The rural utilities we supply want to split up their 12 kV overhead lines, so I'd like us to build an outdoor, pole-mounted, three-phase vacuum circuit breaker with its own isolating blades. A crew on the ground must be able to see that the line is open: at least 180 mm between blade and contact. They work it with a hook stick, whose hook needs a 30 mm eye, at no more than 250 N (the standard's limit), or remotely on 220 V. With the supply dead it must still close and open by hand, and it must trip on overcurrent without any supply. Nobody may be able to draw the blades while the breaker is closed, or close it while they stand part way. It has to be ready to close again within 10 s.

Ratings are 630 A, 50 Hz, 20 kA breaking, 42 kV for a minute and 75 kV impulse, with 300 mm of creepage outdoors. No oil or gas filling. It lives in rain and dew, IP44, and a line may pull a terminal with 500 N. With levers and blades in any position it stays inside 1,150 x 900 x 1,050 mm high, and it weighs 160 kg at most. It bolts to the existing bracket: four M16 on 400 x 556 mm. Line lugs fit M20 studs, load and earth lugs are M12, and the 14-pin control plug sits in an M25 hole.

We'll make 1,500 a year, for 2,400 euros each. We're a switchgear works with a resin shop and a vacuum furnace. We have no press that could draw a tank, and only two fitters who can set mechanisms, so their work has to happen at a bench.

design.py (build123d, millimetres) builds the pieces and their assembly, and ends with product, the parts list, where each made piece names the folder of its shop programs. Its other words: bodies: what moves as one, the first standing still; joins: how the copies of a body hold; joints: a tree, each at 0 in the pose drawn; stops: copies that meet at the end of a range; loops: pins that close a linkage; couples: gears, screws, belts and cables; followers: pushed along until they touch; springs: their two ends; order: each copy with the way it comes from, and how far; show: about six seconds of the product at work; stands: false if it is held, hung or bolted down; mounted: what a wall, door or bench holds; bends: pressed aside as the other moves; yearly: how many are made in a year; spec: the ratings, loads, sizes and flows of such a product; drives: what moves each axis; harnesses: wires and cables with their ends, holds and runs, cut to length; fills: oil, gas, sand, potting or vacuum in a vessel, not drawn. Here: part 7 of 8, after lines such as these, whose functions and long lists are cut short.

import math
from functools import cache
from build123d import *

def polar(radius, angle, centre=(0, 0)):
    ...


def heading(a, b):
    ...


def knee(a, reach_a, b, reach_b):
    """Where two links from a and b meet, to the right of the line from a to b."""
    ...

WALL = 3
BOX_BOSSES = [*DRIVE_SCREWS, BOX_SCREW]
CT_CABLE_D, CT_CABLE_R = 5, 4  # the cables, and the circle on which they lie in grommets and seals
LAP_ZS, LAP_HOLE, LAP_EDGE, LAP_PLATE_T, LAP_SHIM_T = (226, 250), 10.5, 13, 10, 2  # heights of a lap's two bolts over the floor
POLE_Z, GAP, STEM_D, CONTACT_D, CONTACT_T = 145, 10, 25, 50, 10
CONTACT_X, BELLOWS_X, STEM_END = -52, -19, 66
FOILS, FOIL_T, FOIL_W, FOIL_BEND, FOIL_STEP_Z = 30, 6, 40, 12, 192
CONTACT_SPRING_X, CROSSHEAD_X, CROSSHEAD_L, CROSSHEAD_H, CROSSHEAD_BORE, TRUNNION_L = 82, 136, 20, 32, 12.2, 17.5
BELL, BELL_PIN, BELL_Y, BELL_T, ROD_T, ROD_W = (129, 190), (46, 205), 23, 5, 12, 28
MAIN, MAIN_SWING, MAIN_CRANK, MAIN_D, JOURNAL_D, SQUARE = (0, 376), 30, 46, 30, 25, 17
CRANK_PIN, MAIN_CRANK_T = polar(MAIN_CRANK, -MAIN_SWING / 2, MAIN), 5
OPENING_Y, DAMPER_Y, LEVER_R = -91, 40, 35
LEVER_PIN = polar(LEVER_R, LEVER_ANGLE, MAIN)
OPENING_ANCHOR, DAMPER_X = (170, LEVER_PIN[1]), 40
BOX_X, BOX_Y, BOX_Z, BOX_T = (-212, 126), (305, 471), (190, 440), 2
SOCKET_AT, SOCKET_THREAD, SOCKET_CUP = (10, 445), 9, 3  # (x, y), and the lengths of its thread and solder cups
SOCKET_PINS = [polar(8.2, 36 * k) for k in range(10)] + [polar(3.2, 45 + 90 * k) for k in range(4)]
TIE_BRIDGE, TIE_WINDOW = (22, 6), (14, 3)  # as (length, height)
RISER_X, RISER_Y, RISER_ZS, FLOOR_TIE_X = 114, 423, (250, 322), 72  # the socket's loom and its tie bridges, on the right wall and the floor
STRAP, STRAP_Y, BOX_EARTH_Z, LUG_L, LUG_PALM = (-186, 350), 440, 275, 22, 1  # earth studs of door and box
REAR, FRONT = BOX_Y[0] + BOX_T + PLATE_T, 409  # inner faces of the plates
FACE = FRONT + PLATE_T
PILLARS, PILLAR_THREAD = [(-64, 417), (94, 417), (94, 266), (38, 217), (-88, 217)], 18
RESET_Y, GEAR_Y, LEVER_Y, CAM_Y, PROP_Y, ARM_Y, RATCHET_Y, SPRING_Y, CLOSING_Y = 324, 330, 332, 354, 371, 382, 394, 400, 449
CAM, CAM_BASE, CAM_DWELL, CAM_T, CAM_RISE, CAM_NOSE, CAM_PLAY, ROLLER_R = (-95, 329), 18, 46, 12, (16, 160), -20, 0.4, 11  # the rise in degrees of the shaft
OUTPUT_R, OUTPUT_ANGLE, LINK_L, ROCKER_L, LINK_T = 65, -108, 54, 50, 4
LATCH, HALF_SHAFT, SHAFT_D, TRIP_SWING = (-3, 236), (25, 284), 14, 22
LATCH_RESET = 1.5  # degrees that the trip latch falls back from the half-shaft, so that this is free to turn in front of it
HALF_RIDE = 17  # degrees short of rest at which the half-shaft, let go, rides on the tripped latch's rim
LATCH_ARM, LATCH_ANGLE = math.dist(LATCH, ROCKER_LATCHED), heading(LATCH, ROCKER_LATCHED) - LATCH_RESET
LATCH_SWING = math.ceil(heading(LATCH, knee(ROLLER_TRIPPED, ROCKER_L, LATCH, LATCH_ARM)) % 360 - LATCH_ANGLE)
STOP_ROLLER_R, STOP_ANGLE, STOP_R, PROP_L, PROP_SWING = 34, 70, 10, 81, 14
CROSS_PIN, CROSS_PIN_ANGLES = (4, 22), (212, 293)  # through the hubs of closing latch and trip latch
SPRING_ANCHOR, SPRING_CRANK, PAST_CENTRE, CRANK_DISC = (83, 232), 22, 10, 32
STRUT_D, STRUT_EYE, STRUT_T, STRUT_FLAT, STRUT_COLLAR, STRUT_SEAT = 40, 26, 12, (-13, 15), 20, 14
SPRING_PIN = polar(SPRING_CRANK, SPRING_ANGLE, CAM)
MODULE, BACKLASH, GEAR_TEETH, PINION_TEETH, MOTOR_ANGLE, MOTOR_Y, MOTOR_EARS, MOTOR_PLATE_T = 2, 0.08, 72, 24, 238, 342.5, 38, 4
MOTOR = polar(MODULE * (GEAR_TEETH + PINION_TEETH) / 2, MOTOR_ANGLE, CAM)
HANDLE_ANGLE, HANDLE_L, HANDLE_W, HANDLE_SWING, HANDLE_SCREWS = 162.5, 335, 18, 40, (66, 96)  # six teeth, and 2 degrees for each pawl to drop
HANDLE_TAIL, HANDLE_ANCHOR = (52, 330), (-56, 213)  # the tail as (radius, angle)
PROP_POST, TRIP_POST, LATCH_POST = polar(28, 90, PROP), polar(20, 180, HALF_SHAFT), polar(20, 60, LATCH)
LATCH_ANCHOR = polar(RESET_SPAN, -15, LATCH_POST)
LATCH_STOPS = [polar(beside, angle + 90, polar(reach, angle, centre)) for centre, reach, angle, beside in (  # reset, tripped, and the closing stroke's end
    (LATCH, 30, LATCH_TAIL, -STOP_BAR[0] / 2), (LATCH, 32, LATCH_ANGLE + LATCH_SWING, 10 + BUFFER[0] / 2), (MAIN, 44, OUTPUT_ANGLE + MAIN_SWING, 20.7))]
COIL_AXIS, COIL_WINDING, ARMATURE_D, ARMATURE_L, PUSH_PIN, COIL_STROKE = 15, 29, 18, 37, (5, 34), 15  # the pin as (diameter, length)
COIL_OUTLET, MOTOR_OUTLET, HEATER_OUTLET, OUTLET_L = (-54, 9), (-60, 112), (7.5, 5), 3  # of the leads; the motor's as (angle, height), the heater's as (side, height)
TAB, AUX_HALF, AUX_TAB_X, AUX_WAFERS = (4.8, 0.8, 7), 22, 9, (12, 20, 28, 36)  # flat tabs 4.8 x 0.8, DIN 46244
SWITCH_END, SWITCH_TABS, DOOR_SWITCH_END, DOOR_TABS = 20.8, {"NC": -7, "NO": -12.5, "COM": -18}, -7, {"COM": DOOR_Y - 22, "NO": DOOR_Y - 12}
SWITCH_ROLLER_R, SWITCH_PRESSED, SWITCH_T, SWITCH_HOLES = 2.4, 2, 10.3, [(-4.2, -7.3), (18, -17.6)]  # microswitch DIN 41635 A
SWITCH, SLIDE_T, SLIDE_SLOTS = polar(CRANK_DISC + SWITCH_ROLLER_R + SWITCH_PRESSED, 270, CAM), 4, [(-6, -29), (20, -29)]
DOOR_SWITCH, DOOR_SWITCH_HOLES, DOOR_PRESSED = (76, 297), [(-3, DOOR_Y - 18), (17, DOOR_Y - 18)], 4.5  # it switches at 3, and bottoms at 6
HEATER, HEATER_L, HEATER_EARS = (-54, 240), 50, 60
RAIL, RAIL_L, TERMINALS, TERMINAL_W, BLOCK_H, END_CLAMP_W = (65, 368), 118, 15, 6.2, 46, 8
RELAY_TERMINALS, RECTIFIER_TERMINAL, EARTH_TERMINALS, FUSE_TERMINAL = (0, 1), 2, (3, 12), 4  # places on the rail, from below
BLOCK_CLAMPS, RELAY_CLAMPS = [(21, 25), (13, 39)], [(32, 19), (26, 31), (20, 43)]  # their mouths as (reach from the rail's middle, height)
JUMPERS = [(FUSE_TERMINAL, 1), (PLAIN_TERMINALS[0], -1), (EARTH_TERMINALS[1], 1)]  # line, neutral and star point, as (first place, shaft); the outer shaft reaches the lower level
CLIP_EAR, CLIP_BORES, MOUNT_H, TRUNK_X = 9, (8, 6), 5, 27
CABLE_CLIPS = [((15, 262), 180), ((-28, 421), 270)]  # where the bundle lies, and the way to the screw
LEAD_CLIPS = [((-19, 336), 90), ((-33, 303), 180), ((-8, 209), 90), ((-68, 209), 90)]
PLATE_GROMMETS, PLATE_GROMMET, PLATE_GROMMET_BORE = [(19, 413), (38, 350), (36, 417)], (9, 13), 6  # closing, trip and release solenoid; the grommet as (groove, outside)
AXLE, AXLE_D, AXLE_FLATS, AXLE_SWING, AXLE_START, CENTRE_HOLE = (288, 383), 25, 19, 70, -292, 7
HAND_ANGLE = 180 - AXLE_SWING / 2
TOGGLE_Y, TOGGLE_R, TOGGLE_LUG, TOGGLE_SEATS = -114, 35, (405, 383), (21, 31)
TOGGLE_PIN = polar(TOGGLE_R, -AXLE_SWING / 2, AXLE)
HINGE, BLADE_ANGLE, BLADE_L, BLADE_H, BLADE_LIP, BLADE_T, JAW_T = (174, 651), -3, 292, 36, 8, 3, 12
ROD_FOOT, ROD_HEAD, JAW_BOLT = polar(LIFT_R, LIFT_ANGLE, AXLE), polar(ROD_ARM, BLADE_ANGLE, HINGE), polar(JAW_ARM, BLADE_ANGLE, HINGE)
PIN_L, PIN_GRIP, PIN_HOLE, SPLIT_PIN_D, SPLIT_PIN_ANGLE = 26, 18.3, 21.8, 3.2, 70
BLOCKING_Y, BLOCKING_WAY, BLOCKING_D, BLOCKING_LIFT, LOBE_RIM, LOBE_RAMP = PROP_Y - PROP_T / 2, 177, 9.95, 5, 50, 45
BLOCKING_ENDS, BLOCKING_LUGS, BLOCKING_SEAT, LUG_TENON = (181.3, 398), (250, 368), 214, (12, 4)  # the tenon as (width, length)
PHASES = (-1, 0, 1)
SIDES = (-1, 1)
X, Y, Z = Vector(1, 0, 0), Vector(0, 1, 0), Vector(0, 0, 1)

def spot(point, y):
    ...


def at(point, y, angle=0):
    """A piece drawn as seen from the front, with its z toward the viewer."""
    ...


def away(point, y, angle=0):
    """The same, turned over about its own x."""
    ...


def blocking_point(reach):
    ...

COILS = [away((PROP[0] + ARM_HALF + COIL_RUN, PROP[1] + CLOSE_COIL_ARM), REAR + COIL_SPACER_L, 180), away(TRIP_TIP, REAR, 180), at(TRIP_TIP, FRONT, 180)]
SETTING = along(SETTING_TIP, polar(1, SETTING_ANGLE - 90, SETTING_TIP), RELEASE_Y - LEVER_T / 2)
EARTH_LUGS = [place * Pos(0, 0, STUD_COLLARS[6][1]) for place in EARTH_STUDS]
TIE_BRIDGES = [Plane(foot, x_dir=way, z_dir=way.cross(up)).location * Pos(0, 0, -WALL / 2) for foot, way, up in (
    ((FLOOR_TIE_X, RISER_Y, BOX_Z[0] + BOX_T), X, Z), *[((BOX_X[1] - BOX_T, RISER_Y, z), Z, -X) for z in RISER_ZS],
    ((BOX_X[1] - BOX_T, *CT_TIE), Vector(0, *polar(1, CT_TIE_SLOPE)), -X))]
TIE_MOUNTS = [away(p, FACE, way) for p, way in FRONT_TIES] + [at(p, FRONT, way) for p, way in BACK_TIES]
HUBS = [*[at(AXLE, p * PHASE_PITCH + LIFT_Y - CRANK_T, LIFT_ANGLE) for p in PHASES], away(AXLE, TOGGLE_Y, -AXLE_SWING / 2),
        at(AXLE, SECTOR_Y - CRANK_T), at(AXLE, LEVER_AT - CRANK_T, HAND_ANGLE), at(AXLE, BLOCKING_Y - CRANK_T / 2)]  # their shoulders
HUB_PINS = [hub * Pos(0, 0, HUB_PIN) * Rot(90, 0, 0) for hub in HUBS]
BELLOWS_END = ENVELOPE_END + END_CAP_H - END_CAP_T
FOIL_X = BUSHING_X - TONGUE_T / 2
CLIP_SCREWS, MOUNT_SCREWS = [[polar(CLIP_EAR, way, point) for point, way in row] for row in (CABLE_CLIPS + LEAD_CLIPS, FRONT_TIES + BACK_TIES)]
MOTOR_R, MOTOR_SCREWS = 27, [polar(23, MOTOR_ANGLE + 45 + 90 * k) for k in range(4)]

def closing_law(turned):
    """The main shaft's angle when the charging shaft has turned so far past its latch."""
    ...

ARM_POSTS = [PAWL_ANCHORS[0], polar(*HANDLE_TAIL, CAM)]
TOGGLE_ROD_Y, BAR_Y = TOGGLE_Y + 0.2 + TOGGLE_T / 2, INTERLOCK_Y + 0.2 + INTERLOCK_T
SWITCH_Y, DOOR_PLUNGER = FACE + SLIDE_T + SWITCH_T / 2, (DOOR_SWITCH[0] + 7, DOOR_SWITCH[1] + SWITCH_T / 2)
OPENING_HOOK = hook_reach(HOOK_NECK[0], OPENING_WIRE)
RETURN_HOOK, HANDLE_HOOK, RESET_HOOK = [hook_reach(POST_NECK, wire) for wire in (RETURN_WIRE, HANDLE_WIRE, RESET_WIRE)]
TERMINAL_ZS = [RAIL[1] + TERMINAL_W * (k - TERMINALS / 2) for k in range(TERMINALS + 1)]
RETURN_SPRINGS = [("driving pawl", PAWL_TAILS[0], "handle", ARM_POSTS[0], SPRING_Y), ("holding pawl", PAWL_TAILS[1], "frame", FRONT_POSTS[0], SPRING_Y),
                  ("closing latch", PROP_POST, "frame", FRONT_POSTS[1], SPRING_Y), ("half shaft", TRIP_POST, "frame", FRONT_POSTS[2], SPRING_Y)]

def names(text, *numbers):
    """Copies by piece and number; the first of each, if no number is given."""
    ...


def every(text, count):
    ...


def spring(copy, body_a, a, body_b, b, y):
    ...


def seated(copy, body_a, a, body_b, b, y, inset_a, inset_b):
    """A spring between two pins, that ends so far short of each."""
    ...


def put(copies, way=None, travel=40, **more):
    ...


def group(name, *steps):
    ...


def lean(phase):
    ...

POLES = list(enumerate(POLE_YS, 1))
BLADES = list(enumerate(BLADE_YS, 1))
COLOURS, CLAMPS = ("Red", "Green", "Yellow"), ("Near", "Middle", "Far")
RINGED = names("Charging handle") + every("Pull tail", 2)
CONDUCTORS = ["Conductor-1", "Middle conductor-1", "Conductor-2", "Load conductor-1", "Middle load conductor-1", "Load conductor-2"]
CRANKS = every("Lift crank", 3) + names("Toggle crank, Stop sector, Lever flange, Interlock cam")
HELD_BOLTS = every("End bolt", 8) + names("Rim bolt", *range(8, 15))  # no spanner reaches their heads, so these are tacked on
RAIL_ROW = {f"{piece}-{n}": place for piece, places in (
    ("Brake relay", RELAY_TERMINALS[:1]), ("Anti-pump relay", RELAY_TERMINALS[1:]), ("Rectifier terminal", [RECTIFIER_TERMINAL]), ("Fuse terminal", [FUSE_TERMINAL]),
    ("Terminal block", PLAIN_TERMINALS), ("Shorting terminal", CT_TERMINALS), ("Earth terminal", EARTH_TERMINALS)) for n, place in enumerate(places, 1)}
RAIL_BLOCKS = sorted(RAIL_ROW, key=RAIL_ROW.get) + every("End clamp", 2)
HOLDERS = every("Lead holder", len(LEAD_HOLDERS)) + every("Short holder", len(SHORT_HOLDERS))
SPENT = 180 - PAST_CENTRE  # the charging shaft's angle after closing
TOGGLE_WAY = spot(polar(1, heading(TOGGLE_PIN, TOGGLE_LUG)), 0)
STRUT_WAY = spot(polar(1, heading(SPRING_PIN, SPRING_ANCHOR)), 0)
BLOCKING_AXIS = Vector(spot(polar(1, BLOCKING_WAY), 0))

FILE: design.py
followers = [
    *[{"joint": f"contact {n}", "between": [f"Wipe nut-{n}", f"Crosshead-{n}"], "toward": 1} for n, _ in POLES],
    {"joint": "driving pawl", "between": ["Pawl-1", "Ratchet-1"], "toward": 1},
    {"joint": "holding pawl", "between": ["Holding pawl-1", "Ratchet-1"], "toward": 1},
    {"joint": "closing blocker", "between": ["Closing blocker-1", "Blocker dog-1", "Heel pin-1"], "toward": 1},
    {"joint": "tappet", "between": ["Tappet cap-1", "Interlock cam-1"], "toward": -1},
    {"joint": "blocking rod", "between": ["Blocking rod-1", "Tappet-1"], "toward": -1},
    # A solenoid's plunger pushes its lever, and stays back when the lever is pulled by hand
    {"joint": "closing plunger", "between": ["Coil plunger-1", "Closing arm-1"], "toward": 1},
    {"joint": "trip plunger", "between": ["Coil plunger-2", "Trip lever-1"], "toward": 1},
    {"joint": "release plunger", "between": ["Release plunger-1", "Trip lever-2"], "toward": 1},
    {"joint": "limit plunger", "between": ["Limit plunger-1", "Spring crank-1"], "toward": 1},
    {"joint": "door plunger", "between": ["Door plunger-1", "Door-1"], "toward": 1},
    {"joint": "counter plunger", "between": ["Counter plunger-1", "Pointer-1"], "toward": -1},
    {"joint": "damper plunger", "between": ["Damper plunger-1", "Shaft lever-2"], "toward": 1},
]

springs = [
    seated("Closing spring-1", "spring rod", SPRING_PIN, "spring tube", SPRING_ANCHOR, CLOSING_Y, STRUT_COLLAR, STRUT_COLLAR),
    seated("Opening spring-1", "main shaft", LEVER_PIN, "frame", OPENING_ANCHOR, OPENING_Y, -OPENING_HOOK, -OPENING_HOOK),
    seated("Handle spring-1", "handle", ARM_POSTS[1], "frame", HANDLE_ANCHOR, SPRING_Y, -HANDLE_HOOK, -HANDLE_HOOK),
    seated("Reset spring-1", "trip latch", LATCH_POST, "frame", LATCH_ANCHOR, RESET_Y, -RESET_HOOK, -RESET_HOOK),
    spring("Blocking spring-1", "blocking rod", blocking_point(BLOCKING_SEAT), "frame", blocking_point(BLOCKING_LUGS[0]), BLOCKING_Y),
    *[seated(f"Return spring-{n}", *ends, -RETURN_HOOK, -RETURN_HOOK) for n, ends in enumerate(RETURN_SPRINGS, 1)],
    seated("Toggle spring-1", "toggle rod", TOGGLE_PIN, "toggle sleeve", TOGGLE_LUG, TOGGLE_ROD_Y, *TOGGLE_SEATS),
    *[s for n, y in POLES for s in (
        spring(f"Contact spring-{n}", f"contact {n}", (CONTACT_SPRING_X, POLE_Z), f"crosshead {n}", (CROSSHEAD_X - CROSSHEAD_L / 2, POLE_Z), y),
        spring(f"Bellows-{n}", f"contact {n}", (BELLOWS_X, POLE_Z), "frame", (BELLOWS_END, POLE_Z), y),
        spring(f"Foil link-{n}", f"contact {n}", (STEM_END + FOIL_T / 2, POLE_Z), "frame", (FOIL_X - FOIL_T / 2, sum(LAP_ZS) / 2), y))],
]


def bushing_steps(n):
    up = lean(PHASES[(n - 1) % 3])
    four = range(4 * n - 3, 4 * n + 1)
    return [group(f"bushing {n}", put([CONDUCTORS[n - 1]]), put(names("Bushing flange", n), up, 260),
                  put(names("Bushing core", n), up, 420), put(names("Bushing sheds", n), up, 260)),
            put(names("Bushing seal", n), up), put(names("Seal stop", *four), up), put(f"@bushing {n}", up, 480),
            put(names("Flange washer", *four), up, 14), put(names("Flange nut", *four), up, 12)]


def transformer_steps(n):
    down = -lean(PHASES[n - 1])
    return [group(f"transformer {n}", put(names("Transformer core", n)), put(names("Transformer winding", n), in_place="wound"),
                  put(names("Transformer casing", n), down, 60)),
            put(f"@transformer {n}", down, 220), put(names("Transformer washer", 2 * n - 1, 2 * n), down), put(names("Transformer nut", 2 * n - 1, 2 * n), down)]


def pole_steps(n):
    def one(piece, way=None, travel=40, second=False):
        return put(names(piece, n + 3 * second), way, travel)

    both, aside = (n, n + 3), [0, 400 if n == 3 else -400, 0]
    return [
        group(f"fixed end {n}", one("End cap"), one("Getter", X), one("Fixed stem", -X, 70), one("Contact", X)),
        group(f"moving end {n}", one("Moving stem"), one("Moving contact", -X), one("Bellows shield", X, 100), one("Bellows", X, 100), one("End cap", X, 50, True)),
        group(f"interrupter {n}", one("Envelope"), one("Arc shield", -X, 100), put(f"@fixed end {n}", -X, 60), put(f"@moving end {n}", X, 90)),
        group(f"contact set {n}", put(f"@interrupter {n}"), one("Stem guide", X, 50), one("Foil link", X),
              one("Drive stud", X), one("Cup washer", X, 100), one("Spring cup", X, 95), one("Contact spring", X, 90),
              group(f"bell crank {n}", put(names("Bell hub, Crosshead", n)), one("Bell plate", -Y), one("Bell plate", Y, second=True)),
              put(f"@bell crank {n}", X, 140), one("Wipe nut", X),
              group(f"hanger {n}", one("Pole hanger"), one("Guide cheek", -Y), one("Guide cheek", Y, second=True)),
              put(f"@hanger {n}", X, 60), one("Bell pivot", Y, 100), one("Bell pivot clip", Z)),
        group(f"drive rod {n}", one("Insulating rod"), one("Rod sleeve", spot(polar(1, heading(BELL_PIN, CRANK_PIN)), 0), 160)),
        group(f"pole {n}", put(names("Trough insert", *both)), one("Pole trough", X), one("Fixed terminal", Z, 140),
              put(names("Pole washer", *both), -X), put(names("Terminal screw", *both), -X),
              put(f"@contact set {n}", Z, 140), one("Stem washer", -X), one("Stem bolt", -X), put(names("Hanger screw", *both), path=[[-28, 0, 0], [0, 0, 60]]),
              put(names("Rod spacer", *both), Z), put(f"@drive rod {n}", Z), one("Bell pin", Y, 100), one("Bell clip", Z),
              put(names("Lap plate", *both) + names("Lap shim", n), Z, 60)),
        put(names("Lap boot", *both), -lean(PHASES[n - 1]), 110), put(f"@pole {n}", -Z, 200),
        put(names("Lap washer", *both), -X, 120), put(names("Line lap bolt", *both), -X, 160),
        put(names("Lap washer", n + 6, n + 9), X, 120), put(names("Load lap bolt", *both), X, 160),
        put(names("Rod pin", n), path=[[0, 36, 0], [0, 0, -80], [-45, 0, 0], aside]), put(names("Rod clip", n), path=[[0, 0, -14], [0, -10, 0], [-40, 0, -70], aside])]


def pin_steps(*numbers, way=-Y):
    return [put(names("Pin washer", *numbers), way, 12), put(names("Split pin", *numbers), spot(polar(1, SPLIT_PIN_ANGLE), 0), 20)]


def blade_steps(n):
    up, colour = lean(PHASES[n - 1]), COLOURS[n - 1]
    both, pair = (n, n + 3), (2 * n - 1, 2 * n)
    return [
        group(f"post {n}", put(names("Post fitting", *both)), put(names("Post core", n), X, 60), put(names("Post sheds", n), Z, 200)),
        put(f"@post {n}", Z, 200), put(names("Post washer", n), -Z), put(names("Post bolt", n), -Z),
        group(f"jaw {n}", put(names("Terminal pad", n)), put(names("Jaw", n), Z)), put(f"@jaw {n}", Z),
        put(names("Pad washer", *pair), Z, 60), put(names("Pad screw", *pair), Z, 60),
        put(f"{CLAMPS[n - 1]} hinge clamp", X), put(names("Clamp cap", n), -X), put(names("Clamp washer", *pair), -X), put(names("Clamp screw", *pair), -X),
        group(f"push rod {n}", put(names("Rod core", n)), put(names("Rod ferrule", n), -ROD_WAY),
              put(names("Rod tongue", n), ROD_WAY), put(names("Rod sheds", n), ROD_WAY, 300),
              put(names("Eye lock nut", n), -ROD_WAY), put(names("Lower eye", n), -ROD_WAY)),
        put(f"@push rod {n}", ROD_WAY, 300), put(names("Lift pin", n), Y, 30), *pin_steps(n + 2),
        put(names("Blade", n + 3), Y), put(names("Blade bolt", *both), Y, 60), put(names("Blade spacer", n), -Y, 60), put(names("Blade", n), -Y, 50),
        *[put(names(piece, *both), -Y) for piece in ("Blade spring", "Blade washer", "Blade nut")],
        put(names("Blade pin", n), Y), *pin_steps(n + 5), put(f"{colour} cover", spot(polar(1, 90 + BLADE_ANGLE), 0), 60),
        *[put([copy], up, 50) for copy in (f"Line nut-{n}", f"Line washer-{n}", f"Line washer-{n + 3}", f"Line nut-{n + 3}")], put(f"{colour} cap", up, 80)]


ROD_WAY = Vector(spot(polar(1, heading(ROD_FOOT, ROD_HEAD)), 0))
# The drive is built, wired, set and tried on the bench
DRIVE_STEPS = [
    group("rear plate", put("Rear plate"), put(every("Pillar", len(PILLARS)) + every("Motor spacer, Coil spacer", 2), Y),
          put(names("Charging bush, Rear post, Latch bush") + every("Lever stop, Latch stop", 3) + every("Needle seat", 2), Y), put("Latch buffer", Y, 90),
          put("Pilot bush", -Y), put(names("Needle bearing") + every("Latch bearing", 2), Y)),
    put("@rear plate"), put(names("Coil, Coil plunger", 2), Y, 110), put(names("Coil washer", 3, 4), Y, 110), put(names("Coil screw", 3, 4), Y, 110),
    group("charging arm", put("Charging arm"), put(names("Arm bush, Driving pawl stud") + every("Arm post", 2), Y), put("Pawl", Y),
          put("Pawl post", Y), put("Pawl clip", -Z, 12), put("Return spring", Y)),
    group("cam", put("Cam"), put("Roller stud", Y), group("stop roller", put("Stop roller"), put(["Latch bearing-5"], Y)), put("@stop roller", Y), put("Roller clip", -Z)),
    group("charging shaft", put("Charging shaft"), put("@cam", -Y, 60), put(["Shim pack-2"], -Y),
          *[put(piece, -Y) for piece in ("Shaft spacer", "Shim pack", "Gear", "Thrust ring")],
          put("@charging arm", Y, 70), *[put([copy], Y, 60) for copy in ("Ratchet-1", "Shim pack-3", "Shaft spacer-2", "Thrust ring-2")]),
    group("closing latch", put("Latch shaft"), put("Closing arm", -Y, 50), put("Closing lever", -Y), put("Closing latch", Y, 60),
          put(["Cross pin-1"], spot(polar(1, CROSS_PIN_ANGLES[0]), 0)), put("Closing post", Y), put("Heel pin", -Y)),
    group("motor", put("Motor case, Motor shaft"), put("Motor key", Z, 10), put("Motor plate", -Y), put(every("Motor washer", 4), -Y), put(every("Motor screw", 4), -Y),
          put("Clutch hub", -Y), put("Clutch spring", X, 20),
          *[put(piece, -Y) for piece in ("Clutch pawl", "Pinion", "Clutch cover")], put("Motor clip", Z)),
    group("half shaft", put("Half shaft"), put("Trip lever", -Y), put(["Trip lever-2"], Y), put("Trip post", Y)),
    group("trip latch", put("Trip shaft"), put("Trip latch", -Y, 60), put(["Cross pin-2"], spot(polar(1, CROSS_PIN_ANGLES[1]), 0)), put("Latch post", -Y)),
    group("output shaft", put("Output shaft"), put("Output crank", -Y, 80), put("Blocker dog", -Y), put("Closing blocker", -Y, 60), put("Blocker spacer", -Y, 60),
          put("Pilot seal", -Y)),
    group("linkage", put("@trip latch"), put("@half shaft", Z), put("Rocker washer", -Y), put(["Rocker washer-2"], -Y),
          put("Rocker", -Y), put(every("Rocker pin", 2), -Y), put("Link", Y), put("Link pin", -Y),
          put("Cam roller", Y), put("@output shaft", Y), put(["Link-2", "Rocker washer-4"], Y), put(["Rocker washer-3"], Y), put(["Rocker-2"], Y),
          put(every("Rocker clip", 2), -X, 20), put("Link clip", X, 20)),
    group("shaft set", put("@charging shaft"), put("@closing latch", spot(polar(1, STOP_ANGLE + 45), 0), 60), put("@linkage", path=[[21, 0, -21], [200, 0, 0]])),
    put("@shaft set", Y, 130), put("Reset spring", Z, 8),
    put("Coil, Coil plunger", Z, 45), put(every("Coil washer", 2), Y, 90), put(every("Coil screw", 2), Y, 90),
    put("@motor", Y, 110), put(names("Motor washer", 5, 6), Y, 140), put(every("Motor plate screw", 2), Y, 140),
    put("Closing pull", -X), put("Trip pull", -Z, 90), put("Pull pin", Y, 90), put(["Pull pin-2"], path=[[0, 14, 0], [8, 0, -13], [0, 90, 0]]),
    put(every("Pull clip", 2), -Z, 12),
    group("holding pawl", put("Holding pawl"), put(["Pawl post-2"], Y), put("Holding pawl stud", -Y), put("Pawl spacer", Y)),
    group("front plate", put("Front plate"), put("Anchor pin", Y), put(every("Rod lug", 2) + names("Setting lug"), -Y), put(every("Rod bush", 2), BLOCKING_AXIS, 10),
          put(names("Charging bush, Latch bush", 2) + names("Needle seat", 3, 4) + names("Output bush") + every("Front post", 4), -Y),
          put(["Needle bearing-2", *names("Latch bearing", 3, 4)], -Y), put("@holding pawl", -Y), put(["Return spring-2"], X, 15),
          *[put(names(piece, *numbers), way) for piece in ("Tie mount", "Mount screw") for numbers, way in (((1, 2, 3, 4), Y), ((5, 6), -Y))],
          put(every("Plate grommet", len(PLATE_GROMMETS)), Y),
          *[put(piece, SETTING.z_axis.direction) for piece in ("Setting screw", "Setting nut")],
          *[put(piece, -BLOCKING_AXIS, 230) for piece in ("Blocking rod", "Blocking spring", "Blocking washer")], put(every("Blocking clip", 2), -Y),
          put("Release coil, Release plunger", -Y), put(names("Coil washer", 5, 6), -Y), put(names("Coil screw", 5, 6), -Y)),
    put("@front plate", Y, 110), *[put(every(piece, len(PILLARS)), Y, 100) for piece in ("Pillar washer", "Pillar screw")],
    put("Heater", Y, 70), put(every("Heater screw", 2), Y, 70),
    put(["Return spring-3"], Z, 15), put(["Return spring-4"], path=[[-16, 0, 0], [0, 40, 0]]), put("Handle spring", path=[[-10, 0, 0], [0, 0, -110]]),
    group("spring crank", put("Spring crank"), put("Crank pin", Y)), put("@spring crank", Y), put("Crank screw", -X, 24),
    put("Auxiliary switch, Auxiliary rotor", Y, 70), put(every("Auxiliary screw", 2), Y),
    put("Pointer", Y), put("Pointer washer", Y), put(["Sign washer-2"], Y), put("Pointer screw", Y),
    group("limit switch", put("Switch slide"), put("Limit switch, Limit plunger", Y), put(every("Switch washer", 2), Y), put(every("Switch screw", 2), Y)),
    put("@limit switch", Y, 70), put(every("Slide washer", 2), Y), put(every("Slide screw", 2), Y),
    put("Terminal rail", Y, 70), put(every("Rail screw", 2), Y), *[put([copy], Y, 70) for copy in RAIL_BLOCKS], put(every("Terminal jumper", len(JUMPERS)), Y),
    group("door switch", put("Switch bracket"), put("Door switch, Door plunger", Z), put(names("Switch washer", 3, 4), Z), put(every("Door switch screw", 2), Z)),
    group("counter", put("Counter bracket"), put("Counter case, Counter plunger", Z), put(every("Counter screw", 2), Z)),
    put("@door switch", Y, 70), put("@counter", Y, 70), put(every("Bracket washer", 4), Y, 70), put(every("Bracket screw", 4), Y, 70),
    put(every("Board post", 4), Y, 90), put("Control board", Y, 90), put(every("Board screw", 4), Y, 90),
    put(every("Cable clip", len(CABLE_CLIPS)) + every("Lead clip", len(LEAD_CLIPS)), Y, 70), put(every("Clip screw", len(CLIP_SCREWS)), Y, 70),  # the clips come on the looms
    # The strut goes on caged, with the crank at the spent end of its throw, and the cage pin is then drawn
    group("closing strut", put("Spring rod"), put("Closing spring", STRUT_WAY, 110), put("Spring tube", STRUT_WAY, 120), put(every("Eye bush", 2), Y)),
    put("@closing strut", Y, 60), put(every("Eye clip", 2), Z, 12), put("Charge flag", Y), put("Sign washer", Y), put("Flag screw", Y),
]
order = [
    group("tank", put("Tank floor"), put(every("Tank end", 2), Z), put("Tank side", -X), put(["Tank side-2"], X), put("Rim flange", Z), put(every("Foot", 2), -Z),
          put("Earth boss", -X), put("Drain boss", -Z), put(every("Barrier tab", 8), Z, 300),
          group("rating plate", put("Plate carrier"), put("Rating plate", -X), put(every("Plate rivet", 4), -X)), put("@rating plate", -X),
          put(every("Phase barrier", 4), Z, 300),
          *[put(names(piece, *range(first, first + 4)), way) for piece in ("Barrier washer", "Barrier screw") for first, way in ((1, Y), (5, -Y))],
          put(every("Wall liner", 2), Z, 300), *[put(piece, -X) for piece in ("Earth washer", "Earth lock washer", "Earth bolt")],
          put("Breather", -Z), put("Rim gasket", Z), put(every("Gasket stop", 22), Z)),
    group("lid", put("Lid roof"), put("Bearing housing", -Y), put(every("Roof rib", 2), -Z, 110),
          put(names("Spring lug, Damper lug") + every("Eye boss, Bearing pad", 2) + HOLDERS + every("Transformer stud", 6), -Z, 110),
          put(["Opening pin-2"], -Y), put("Left cheek", -X), put("Right cheek", X), put(every("Frame bolt", 6), -X, 30),
          put(every("Box boss", len(BOX_BOSSES)) + names("Conduit"), Y), put(every("Bushing seat", 6), Z), put(every("Flange stud", 24), Z),
          group("lid flange", put(["Rim flange-2"]), put(HELD_BOLTS, Z)), put("@lid flange", -Z)),
    put("@lid"),
    *[put(names(piece, n), lean(s)) for n, s in enumerate(SIDES, 1) for piece in ("Eye seal", "Lifting eye")],
    put(every("Lead grommet", 4) + ["Conduit seal-2"], -Y, 15), put(["Lead grommet-5"], -X, 15), put(["Lead grommet-6"], X, 15),
    group("frame", put("Inner rail"), put("Near frame end", -Y), put("Far frame end", Y), put(every("Corner pad", 2), X), put("Outer rail", X),
          put("Rail doubler", X), put(every("Rail brace, Rail gusset", 2), X), put("Toggle lug", -X), put("Stop block", X),
          put("Frame bush", -Y), put(["Frame bush-2"], Y), put(every("Stop nut", 2), X), put(every("Stop screw", 2), X),
          put(every("Sector stop", 2), -Y), put(every("Sector stop nut", 2), Y)),
    put("Lip seal", -Y),
    group("main shaft", put("Main shaft"), *[put([copy], -Y, 250) for copy in ("Main crank-3", "Shaft lever-1", "Main crank-2", "Main crank-1")],
          *[put([copy], Y, 320) for copy in ("Main crank-4", "Shaft lever-2", "Main crank-5", "Main crank-6")], put("Opening pin", Y),
          put(names("Bearing outer ring, Bearing inner ring", 2), Y, 60)),
    put("@main shaft", path=[[0, -43, 0], [0, 0, -120]]),  # a split sleeve presses the bearing home by its outer ring
    group("bearing block", put("Bearing block"), put("Bearing outer ring, Bearing inner ring", Y)),
    put("@bearing block", path=[[0, -14, 0], [0, 0, -100]]), put(every("Block washer", 2), -Z), put(every("Block screw", 2), -Z),
    put("Damper body, Damper plunger", X), put("Damper nut", X, 50), put("Opening spring", -Z, 100),
    *[step for n in range(1, 7) for step in bushing_steps(n)],
    *[step for n, _ in POLES for step in transformer_steps(n)],
    *[step for n in (2, 1, 3) for step in pole_steps(n)],
    put("@frame", X, 70),
    *[put(names(piece, n, n + 2, n + 4), path=[[55, 0, 0], [0, -30 * s, 0], [0, 0, 300]]) for piece in ("Frame washer", "Frame nut") for n, s in enumerate(SIDES, 1)],

    group("interlock bar", put("Interlock bar"), put("Interlock guide", Y), put("Interlock bush", Y)),
    group("interlock", put("Coupling"), put("Interlock crank", -Y), put("@interlock bar", Y), put("Interlock pin", -Y), *pin_steps(9, way=Y)), put("@interlock", Y),
    *[group(f"crank {n}", put([crank]), put(names("Crank hub", n), hub.z_axis.direction)) for n, (crank, hub) in enumerate(zip(CRANKS, HUBS), 1)],
    put("@crank 5", path=[[12, -30, 0], [0, 0, 120]]), *[put(f"@crank {n}", -Z, 100) for n in range(1, 5)], put("Operating shaft", Y, 600),
    *[put(names("Hub pin", n), pin.z_axis.direction) for n, pin in enumerate(HUB_PINS[:5], 1)],
    put("Shaft ring", -Y), put(["Shaft ring-2"], Y, 6),
    group("toggle", put("Toggle rod"), put("Toggle spring", TOGGLE_WAY, 60), put("Toggle sleeve", TOGGLE_WAY)), put("@toggle", Y),
    put(every("Toggle pin", 2), Y), *pin_steps(1, 2),

    group("box", put("Box wrap"), put("Handle gate, Earth stud", X), put(["Earth stud-3", *every("Tie bridge", len(TIE_BRIDGES))], -X),
          group("door frame", put("Door frame"), put(every("Door boss", 4), -Y)), put("@door frame", Y), put("Box back", -Y),
          put("Box roof", Z), put("Handle seal", X), put("Door gasket", Y),
          put("Tappet tube", -BLOCKING_AXIS), put(["Rod bush-4"], BLOCKING_AXIS), put(["Rod bush-3"], -BLOCKING_AXIS),
          *[put(piece, -BLOCKING_AXIS, 120) for piece in ("Tappet", "Tappet nut", "Tappet cap")]),
    put("@box", Y, 60),
    put(["Box screw-5", "Conduit seal-1"], Y, 200),
    group("drive", *DRIVE_STEPS), put("@drive", Y, 200), put(names("Box screw", 1, 3, 4), Y, 200),
    put(["Box screw-2"], path=[[0, 49, 0], [0, 0, -25], [0, 150, 0]]),  # the charging arm is pressed down for the key
    *[group(f"ring {n}", put([bar]), put(names("Pull ring", n), -Z)) for n, bar in enumerate(RINGED, 1)],
    put("@ring 1", spot(polar(1, HANDLE_ANGLE), 0), 80), put(every("Handle washer", 2), Y), put(every("Handle screw", 2), Y),
    put("@ring 2", -Z, 60), put("@ring 3", -Z, 60), put(every("Tail screw", 2), Y, 160),
    put("Control socket", -Z), put("Socket nut", path=[[0, 0, 14], [0, 60, 0]]),  # its soldered wires go first through hole and nut
    *[put(names(piece, n), path=[[x, 0, 0], [0, 80, 0]]) for n, x in ((3, -15), (1, 20)) for piece in ("Earth lug", "Lug washer", "Lug nut")],
    group("door", put("Door"), *[put(names(piece, 2), -Y) for piece in ("Earth stud", "Earth lug", "Lug washer", "Lug nut")], put("Window", -Y)),
    put("@door", Y), put(every("Door screw", 4), Y),

    *[step for n, _ in BLADES for step in blade_steps(n)],
    put("@crank 7", Y, 170), put(["Hub pin-7"], Z),
    group("lever", put("Operating lever"), *[put(names("Lever ring", n), spot(polar(s, HAND_ANGLE), 0)) for n, s in enumerate(SIDES, 1)],
          put("@crank 6", -Y), put(every("Lever screw", 4), -Y)),
    put("@lever", Y), put(["Hub pin-6"], spot(polar(1, HAND_ANGLE + 90), 0)),

    # Contact gap, wipe, blade stops and interlock are set before this, while the lid is on its bench stand
    put(every("Access plug", 3), X), put("@tank", -Z, 280),
    put(every("Rim bolt", 7), path=[[0, 0, 30], [-60, 0, 0]]),
    *[put(names(piece, *range(first, first + 7)), path=[[0, 0, -20], [s * 60, 0, 0]]) for piece in ("Rim washer", "Rim nut") for s, first in zip(SIDES, (1, 8))],
    *[put(names(piece, *range(15, 19)), path=[[0, 0, -20], [0, -60, 0]]) for piece in ("Rim washer", "Rim nut")],
    *[put(names(piece, *range(19, 23)), -Z) for piece in ("Rim washer", "Rim nut")],  # a long socket brings these up between tank and box
]


def tripping_law(latch):
    """The main shaft's angle while the trip latch swings and the roller runs off along the cam's dwell."""
    roller = knee(polar(LATCH_ARM, LATCH_ANGLE + latch, LATCH), ROCKER_L, CAM, CAM_DWELL + ROLLER_R + 0.4)
    return heading(MAIN, knee(roller, LINK_L, MAIN, OUTPUT_R)) - OUTPUT_ANGLE


def move(seconds, steady=False, **angles):
    return {"move": {name.replace("_", " "): round(angle, 2) for name, angle in angles.items()}, "seconds": seconds, "steady": steady}


# The cam lifts the main shaft only while the trip latch holds the rocker; that latch slides home under the half-shaft, which then snaps in.
show = [
    move(0.3, closing_latch=PROP_SWING, main_shaft=0, trip_latch=0),
    *[move(0.1, True, charging_shaft=t, main_shaft=closing_law(t + 3), trip_latch=LATCH_RESET) for t in range(CAM_RISE[0], CAM_RISE[1] + 1, 18)],
    move(0.3, charging_shaft=SPENT, closing_latch=0),
    move(0.3, half_shaft=TRIP_SWING),
    *[move(0.08, True, trip_latch=LATCH_SWING * k / 6, main_shaft=tripping_law(LATCH_SWING * k / 6)) for k in range(1, 6)],
    move(0.08, True, trip_latch=LATCH_SWING, main_shaft=0.3),
    move(0.1, half_shaft=HALF_RIDE),
    move(0.6, handle=HANDLE_SWING, charging_shaft=SPENT + HANDLE_SWING, main_shaft=0, trip_latch=LATCH_SWING),
    move(1, handle=0, charging_shaft=360),
    move(0.2, trip_latch=0, main_shaft=0),
    move(0.2, half_shaft=0),
    move(1.5, disconnector=AXLE_SWING),
    move(1.2, disconnector=0),
]


# ---------------------------------------------------------------- wiring

INNER, OUTER = SIDES  # of the terminal rail; what comes from box and lid is clamped on its outer side, after the drive is bolted in
TRUNK_Y, TRUNK_FORKS, RISER_FORKS = FACE + MOUNT_H + 3, (324, 336, 346, 356, 380), (342, 366, 378)  # heights at which wires leave the two looms beside the rail
ON_BENCH, IN_LID, IN_BOX = "Clip screw-1", "Transformer nut-6", "Lug nut-3"  # the steps after which wires are laid
CT_NETS = [(n, f"L{phase}", colour.lower()) for n, (phase, colour) in enumerate(zip("CBA", COLOURS), 1)]
CT_WAYS = [(1, 330, (85, 75, 105, 73, 84, 54, 97, 30, 55)), (3, 90, (76, 74, 89, 54, 96, 30, 51)), (5, 210, (72, 54, 85, 30, 53))]  # (first grommet, hole's angle, free lengths)
SIGNALS = [("OPEN1", "X6.1", 31), ("OPEN2", "X6.2", 32), ("SHUT1", "X7.1", 43), ("SHUT2", "X7.2", 44)]  # (net, clamp, tab of the auxiliary switch)


def wire_end(copy, by, place, out, pins, **more):
    """Pins and the way out are given as the piece is drawn."""
    points = {pin: (place * Pos(point)).position for pin, point in pins.items()}
    return {"on": copy, "by": by, "at": sum(points.values(), Vector()) / len(points), "out": (place * Pos(out)).position - place.position, "pins": points, **more}


def clamps(copy, side, pins, **more):
    """One side of a rail terminal, its clamps named from the lowest up; a dash is a free one."""
    n = RAIL_ROW[copy]
    levels = zip(pins.split(), RELAY_CLAMPS if n in RELAY_TERMINALS else BLOCK_CLAMPS)
    return wire_end(copy, "ferrule", away((RAIL[0], TERMINAL_ZS[n]), FACE), side * X, {pin: (side * reach, 0, height) for pin, (reach, height) in levels if pin != "-"}, **more)


def aux_tabs(side, pins):
    """The lower (1) or upper (-1) tabs of the auxiliary switch, in pairs from the plate outward."""
    roots = [(s * AUX_TAB_X, side * AUX_HALF, z) for z in AUX_WAFERS for s in SIDES]
    return wire_end("Auxiliary switch-1", "spade 4.8", away(MAIN, FACE), side * Y, {pin: root for pin, root in zip(pins.split(), roots) if pin != "-"})


def leads(copy, place, point, out):
    return {"on": copy, "by": "lead", "at": (place * Pos(point)).position, "out": (place * Pos(out)).position - place.position}


def coil_leads(copy, n):
    return leads(copy, COILS[n], (*COIL_OUTLET, 2 * COIL_AXIS), Z)


def lug(n):
    place = EARTH_LUGS[n - 1]
    return {"on": f"Earth stud-{n}", "drawn": f"Earth lug-{n}", "by": "ring M6", "at": (place * Pos(LUG_L, 0, 3)).position, "out": place.x_axis.direction}


def clipped(piece, n):
    (point, way), bore = (CABLE_CLIPS[n - 1], CLIP_BORES[0]) if piece == "Cable clip" else (LEAD_CLIPS[n - 1], CLIP_BORES[1])
    return {"by": f"{piece}-{n}", "at": spot(point, FACE + bore / 2 + 1), "along": spot(polar(1, way + 90), 0)}


def on_mount(n, d):
    place = TIE_MOUNTS[n - 1]
    return {"tie": f"Tie mount-{n}", "at": (place * Pos(0, 0, MOUNT_H + d / 2)).position, "along": place.y_axis.direction}


def on_bridge(n, height, along=0, beside=0, **more):
    place = TIE_BRIDGES[n - 1]
    return {"tie": f"Tie bridge-{n}", "at": (place * Pos(along, TIE_BRIDGE[1] + height, WALL / 2 + beside)).position, "along": place.x_axis.direction, **more}


def on_bar(copy, point, y):
    return {"tie": copy, "at": spot(point, y), "along": Y}


def gripped(copy, place, angle, depth, **more):
    """In one of the three holes of a grommet or seal."""
    return {"by": copy, "at": (place * Pos(*polar(CT_CABLE_R, angle), depth)).position, "along": place.z_axis.direction, **more}


def breakout(point, way=Z):
    return {"at": point, "along": way}


def dressed(*via, **more):
    return {"via": list(via), "dressed": True, **more}


def sleeved(*via):
    return dressed(*via, cover="sleeve")


def behind_grommet(n):
    return spot(PLATE_GROMMETS[n], FRONT - 10)


def before_grommet(n):
    return breakout(spot(PLATE_GROMMETS[n], FACE + 3), Y)


# Main circuit: 12 kV, 630 A, from the line studs through interrupters, foil links, load bushings and blades to the terminal pads.
# Control supply: 220 V AC from the pole's voltage transformer, fused there at 10 A or less; 0.05 A at rest, 3 A at the most, for seconds.
#   It comes through the socket in 1.5 mm2 to the fuse F1 (3.15 A) and to X1; all that lies behind the fuse is 0.75 mm2.
# Terminal blocks X1 to X7 have a lower level 1 and an upper level 2. The three jumpers join: the fuse's load side and level 1 of X1 to X3 (L);
#   level 2 of X1 to X4 (N); the earth terminal PE2 and the lower levels of the shorting terminals XT1 to XT3 (star point).
# Heater, 10 W: X2, always on.
# Gear motor, 0.5 A: X1, door switch, limit switch (break contact), rectifier V1, brake relay K1, motor; that relay drops with the supply and shorts the armature.
# Closing solenoid, 2.5 A: limit switch (make contact: spring charged), anti-pump relay K2, auxiliary contact 11-12 (breaker open), solenoid, X4.
# Commands: the controller's contacts take the fused line from the socket's pin 4, and give it back on pin 5 (trip) or 6 (close).
# Close command: X5 to the anti-pump relay's coil. It gives one pulse of 0.2 s, and no other until the command has been taken away and given again.
# Trip solenoid, 2.5 A: X4, auxiliary contact 23-24 (cuts it off when the main shaft has turned), solenoid, X3.
# Signals: spring charged on X5; the free contacts 31-32 (open) on X6 and 43-44 (shut) on X7, fused at 1 A in the controller.
# Current transformers, 1 A: one unbroken cable each to XT1 to XT3, and on to J1 of the control board, which they also power.
# Release solenoid, 29 V, 15 A in pulses (6.4 A r.m.s.): from J2, when an overcurrent outlasts the set delay, and again until it has ended.
# Earth: the M12 bolt on the tank; lid, box and frame are bonded by their bolts, the door by a strap. The earth terminal PE1 joins the socket's pin 1,
#   the rail and its plate, motor, heater and a stud of its own in the box.
# Two wires on one clamp lie in a twin ferrule, for which these clamps are rated. Flat receptacles are fully insulated; the socket's cups have shrink sleeves.
control_loom = {
    "name": "Control loom", "after": ON_BENCH,
    "ends": {
        "K1": clamps("Brake relay-1", INNER, "12 11 14"), "K1 coil": clamps("Brake relay-1", OUTER, "- A2 A1"),
        "K2": clamps("Anti-pump relay-1", INNER, "- 15 18"), "K2 coil": clamps("Anti-pump relay-1", OUTER, "- A2 A1"),
        "V1 DC": clamps("Rectifier terminal-1", INNER, "minus plus"), "V1 AC": clamps("Rectifier terminal-1", OUTER, "N L"),
        "PE1": clamps("Earth terminal-1", INNER, "1 2"),
        **{f"X{n}": clamps(f"Terminal block-{n}", INNER, "1" if n == 4 else "1 2") for n in (1, 2, 4, 5, 6, 7)},
        "aux": aux_tabs(1, "23 - 31 32 43 44"), "aux top": aux_tabs(-1, "- 11"),
        "limit": wire_end("Limit switch-1", "spade 4.8", at(SWITCH, SWITCH_Y), X, {pin: (SWITCH_END, y, 0) for pin, y in SWITCH_TABS.items()}),
        "door": wire_end("Door switch-1", "spade 4.8", Pos(spot(DOOR_SWITCH, 0)), -X, {pin: (DOOR_SWITCH_END, y, SWITCH_T / 2) for pin, y in DOOR_TABS.items()}),
        "motor": leads("Motor case-1", at(MOTOR, MOTOR_Y, MOTOR_OUTLET[0]), (MOTOR_R + OUTLET_L, 0, -MOTOR_OUTLET[1]), X),
        "heater": leads("Heater-1", away(HEATER, FACE), (HEATER_L / 2 + OUTLET_L, -HEATER_OUTLET[0], HEATER_OUTLET[1]), X)},
    "holds": {
        "foot": on_mount(1, 9), "trunk": on_mount(2, 8), "under rail": on_mount(3, 5), "corner": on_mount(4, 5),
        "strut": clipped("Cable clip", 1), **{f"clip {n}": clipped("Lead clip", n) for n in range(1, 5)}, "coils": breakout((103, 434, 318), Y + Z),
        **{name: breakout((TRUNK_X, TRUNK_Y, z)) for name, z in zip("abcde", TRUNK_FORKS)}},
    "runs": [
        dressed("foot", "a", "b", "c", "d", "trunk", "e"),
        dressed("a", (24, 446, TERMINAL_ZS[0]), "K1"), dressed("a", (TRUNK_X, 452, TERMINAL_ZS[1]), "K2"),
        *[dressed(hold, end) for hold, ends in (("b", ("V1 DC", "PE1")), ("d", ("X1", "X2")), ("e", ("X4", "X5", "X6", "X7"))) for end in ends],
        dressed("c", (14, 432, 328), (0, 436, 328), "aux"), dressed("e", (25, 425, 400), (23, 427, 418), (9, 427, 418), "aux top"),
        dressed("foot", (TRUNK_X, 423, 296), "under rail", (56, 421.5, 296), (63, 421.5, 303), "corner", (103, 421.5, 303), "coils"),
        dressed("foot", (TRUNK_X, 423, 298), (44, 434, 303), (46, 459, 302), "door"),
        dressed("coils", (104, 452, TERMINAL_ZS[0]), "K1 coil"), dressed("coils", (104, 452, TERMINAL_ZS[1]), "K2 coil"), dressed("coils", (101, 447, 334), "V1 AC"),
        sleeved("b", (12, 419, 336), "clip 1", (-33, 419, 336), "clip 2", (-33, 419, 290), (-44, 424, 280), "limit"),
        sleeved("foot", (TRUNK_X, 424, 302), (15, 420, 293), "strut", (15, 419, 209), "clip 3", "clip 4", (-77, 419, 209), (-82, 431, 209), (-125, 454.5, 211), "motor"),
        sleeved("strut", (15, 420, 247.5), "heater")],

    "wires": [
        ["L", "X1.1", "door.COM", "0.75 mm2 brown", 0.5], ["DOOR", "door.NO", "limit.COM", "0.75 mm2 silicone brown", 0.5],
        ["RUN", "limit.NC", "V1 AC.L", "0.75 mm2 silicone black", 0.5], ["RUN", "V1 AC.L", "K1 coil.A1", "0.75 mm2 black", 0.01],
        ["N", "X1.2", "V1 AC.N", "0.75 mm2 blue", 0.5], ["N", "V1 AC.N", "K2 coil.A2", "0.75 mm2 blue", 0.02], ["N", "K2 coil.A2", "K1 coil.A2", "0.75 mm2 blue", 0.01],
        ["DC+", "V1 DC.plus", "K1.14", "0.75 mm2 red", 0.5], ["M-", "V1 DC.minus", "K1.12", "0.75 mm2 white", 0.5],
        ["M+", "K1.11", "motor.1", "0.75 mm2 red", 0.5], ["M-", "V1 DC.minus", "motor.2", "0.75 mm2 white", 0.5], ["PE", "PE1.2", "motor.3", "0.75 mm2 green-yellow"],
        ["L", "X2.1", "heater.1", "0.75 mm2 silicone brown", 0.05], ["N", "X2.2", "heater.2", "0.75 mm2 silicone blue", 0.05],
        ["PE", "PE1.1", "heater.3", "0.75 mm2 silicone green-yellow"],
        ["CHARGED", "limit.NO", "K2.15", "0.75 mm2 silicone red", 2.5], ["CHARGED", "K2.15", "X5.2", "0.75 mm2 red", 0.1],
        ["CLOSE", "X5.1", "K2 coil.A1", "0.75 mm2 violet", 0.01], ["PULSE", "K2.18", "aux top.11", "0.75 mm2 violet", 2.5],
        ["TRIP", "X4.1", "aux.23", "0.75 mm2 grey", 2.5],
        *[[net, clamp, f"aux.{tab}", "0.75 mm2 orange", 1] for net, clamp, tab in SIGNALS]],
}
closing_leads = {
    "name": "Closing leads", "after": ON_BENCH,
    "ends": {"coil": coil_leads("Coil-1", 0), "aux": aux_tabs(-1, "12"), "X4": clamps("Terminal block-4", INNER, "- 2")},
    "holds": {"pillar": on_bar("Pillar-1", polar(10, 180, PILLARS[0]), 386), "back": on_mount(5, 4), "fork": before_grommet(0)},
    "runs": [sleeved("coil", "pillar", (-74, 398, 417), (-73, 402, 405), "back", (-30, 402, 405), behind_grommet(0), "fork"),
             dressed("fork", (14, 423, 414), (2, 423, 416), (-9, 427, 417), "aux"), dressed("fork", (19, 432, 412), (26, 444, 400), (26, 454, 371), "X4")],
    "wires": [["CLOSING", "aux.12", "coil.1", "0.75 mm2 PTFE red", 2.5], ["N", "X4.2", "coil.2", "0.75 mm2 PTFE blue", 2.5]],
}
trip_leads = {
    "name": "Trip leads", "after": ON_BENCH,
    "ends": {"coil": coil_leads("Coil-2", 1), "aux": aux_tabs(1, "- 24"), "X3": clamps("Terminal block-3", INNER, "- 2")},
    "holds": {"bar": on_bar("Latch stop-3", polar(8, 55, LATCH_STOPS[2]), 380), "fork": before_grommet(1)},
    "runs": [sleeved("coil", (88, 351, 323), (38, 360, 343), "bar", behind_grommet(1), "fork"),
             dressed("fork", (36, 431, 347), (20, 431, 347), (18, 426, 335), (9, 427, 335), "aux"), dressed("fork", (38, 428, 365), (32, 454, 365), "X3")],
    "wires": [["TRIPPING", "aux.24", "coil.1", "0.75 mm2 PTFE red", 2.5], ["N", "X3.2", "coil.2", "0.75 mm2 PTFE blue", 2.5]],
}
protection_loom = {  # above the earth terminal PE2, apart from the 220 V wires
    "name": "Protection loom", "after": ON_BENCH,
    "ends": {"J1": {"board": "Control board-1", "ref": "J1"}, "J2": {"board": "Control board-1", "ref": "J2"}, "release": coil_leads("Release coil-1", 2),
             "PE2": clamps("Earth terminal-2", INNER, "- 2"), **{f"XT{n}": clamps(f"Shorting terminal-{n}", INNER, "- S1") for n, _ in POLES}},
    "holds": {"clip": clipped("Cable clip", 2), "back": on_mount(6, 5), "fan": breakout((22, 450, 416), X), "plate": before_grommet(2)},
    "runs": [dressed("J1", (-59, 431, 391.4), (-43, 420, 421), "clip", (-14, 420, 421), (2, 441, 421), "fan", "PE2"), *[dressed("fan", f"XT{n}") for n, _ in POLES],
             dressed("J2", (-60, 431.7, 408), (-43, 420, 421), "clip", (10, 421, 423), (22, 428, 424), (36, 428, 417), "plate"),
             sleeved("release", (88, 369, 305), (66, 369, 342), (58, 402, 352), "back", (58, 402, 400), behind_grommet(2), "plate")],
    "wires": [["STAR", "PE2.2", "J1.1", "1.5 mm2 black", 1.05], *[[net, f"XT{n}.S1", f"J1.{n + 1}", f"1.5 mm2 {colour}", 1.05] for n, net, colour in CT_NETS],
              ["COIL", "J2.1", "release.1", "1.5 mm2 PTFE white", 6.4], ["+29V", "J2.2", "release.2", "1.5 mm2 PTFE brown", 6.4]],
}
socket_loom = {
    "name": "Socket loom", "after": IN_BOX,
    "ends": {"socket": wire_end("Control socket-1", "solder", Pos(*SOCKET_AT, BOX_Z[0] + SOCKET_THREAD + SOCKET_CUP), Z,
                                {str(n): point for n, point in enumerate(SOCKET_PINS, 1)}, amps=10, mm2=1.5),
             "PE1": clamps("Earth terminal-1", OUTER, "- 2"), "F1": clamps("Fuse terminal-1", OUTER, "1"),
             **{f"X{n}": clamps(f"Terminal block-{n}", OUTER, "1" if n == 4 else "1 2") for n in (1, 4, 5, 6, 7)}},
    "holds": {**{name: on_bridge(n, 5) for n, name in enumerate(("floor", "low", "high"), 1)},
              **{name: breakout((RISER_X, RISER_Y, z)) for name, z in zip("abc", RISER_FORKS)}},
    "runs": [dressed("socket", (*SOCKET_AT, 217), (30, 440, 217), (50, RISER_Y + 2, 202), "floor", (RISER_X, RISER_Y, 202), "low", "high", cover="ties"), dressed("high", "a", "b", "c"),
             dressed("a", (RISER_X, 454, 340), "PE1"), *[dressed(hold, end) for hold, ends in (("a", ("F1", "X1")), ("b", ("X4", "X5")), ("c", ("X6", "X7"))) for end in ends]],
    "wires": [
        ["PE", "socket.1", "PE1.2", "1.5 mm2 green-yellow"], ["LINE", "socket.2", "F1.1", "1.5 mm2 brown", 3], ["N", "socket.3", "X1.2", "1.5 mm2 blue", 3],
        ["L", "socket.4", "X1.1", "0.75 mm2 brown", 2.5], ["TRIP", "socket.5", "X4.1", "0.75 mm2 grey", 2.5], ["CLOSE", "socket.6", "X5.1", "0.75 mm2 violet", 0.01],
        ["CHARGED", "socket.7", "X5.2", "0.75 mm2 red", 0.1], *[[net, f"socket.{n}", clamp, "0.75 mm2 orange", 1] for n, (net, clamp, _) in enumerate(SIGNALS, 8)]],
}
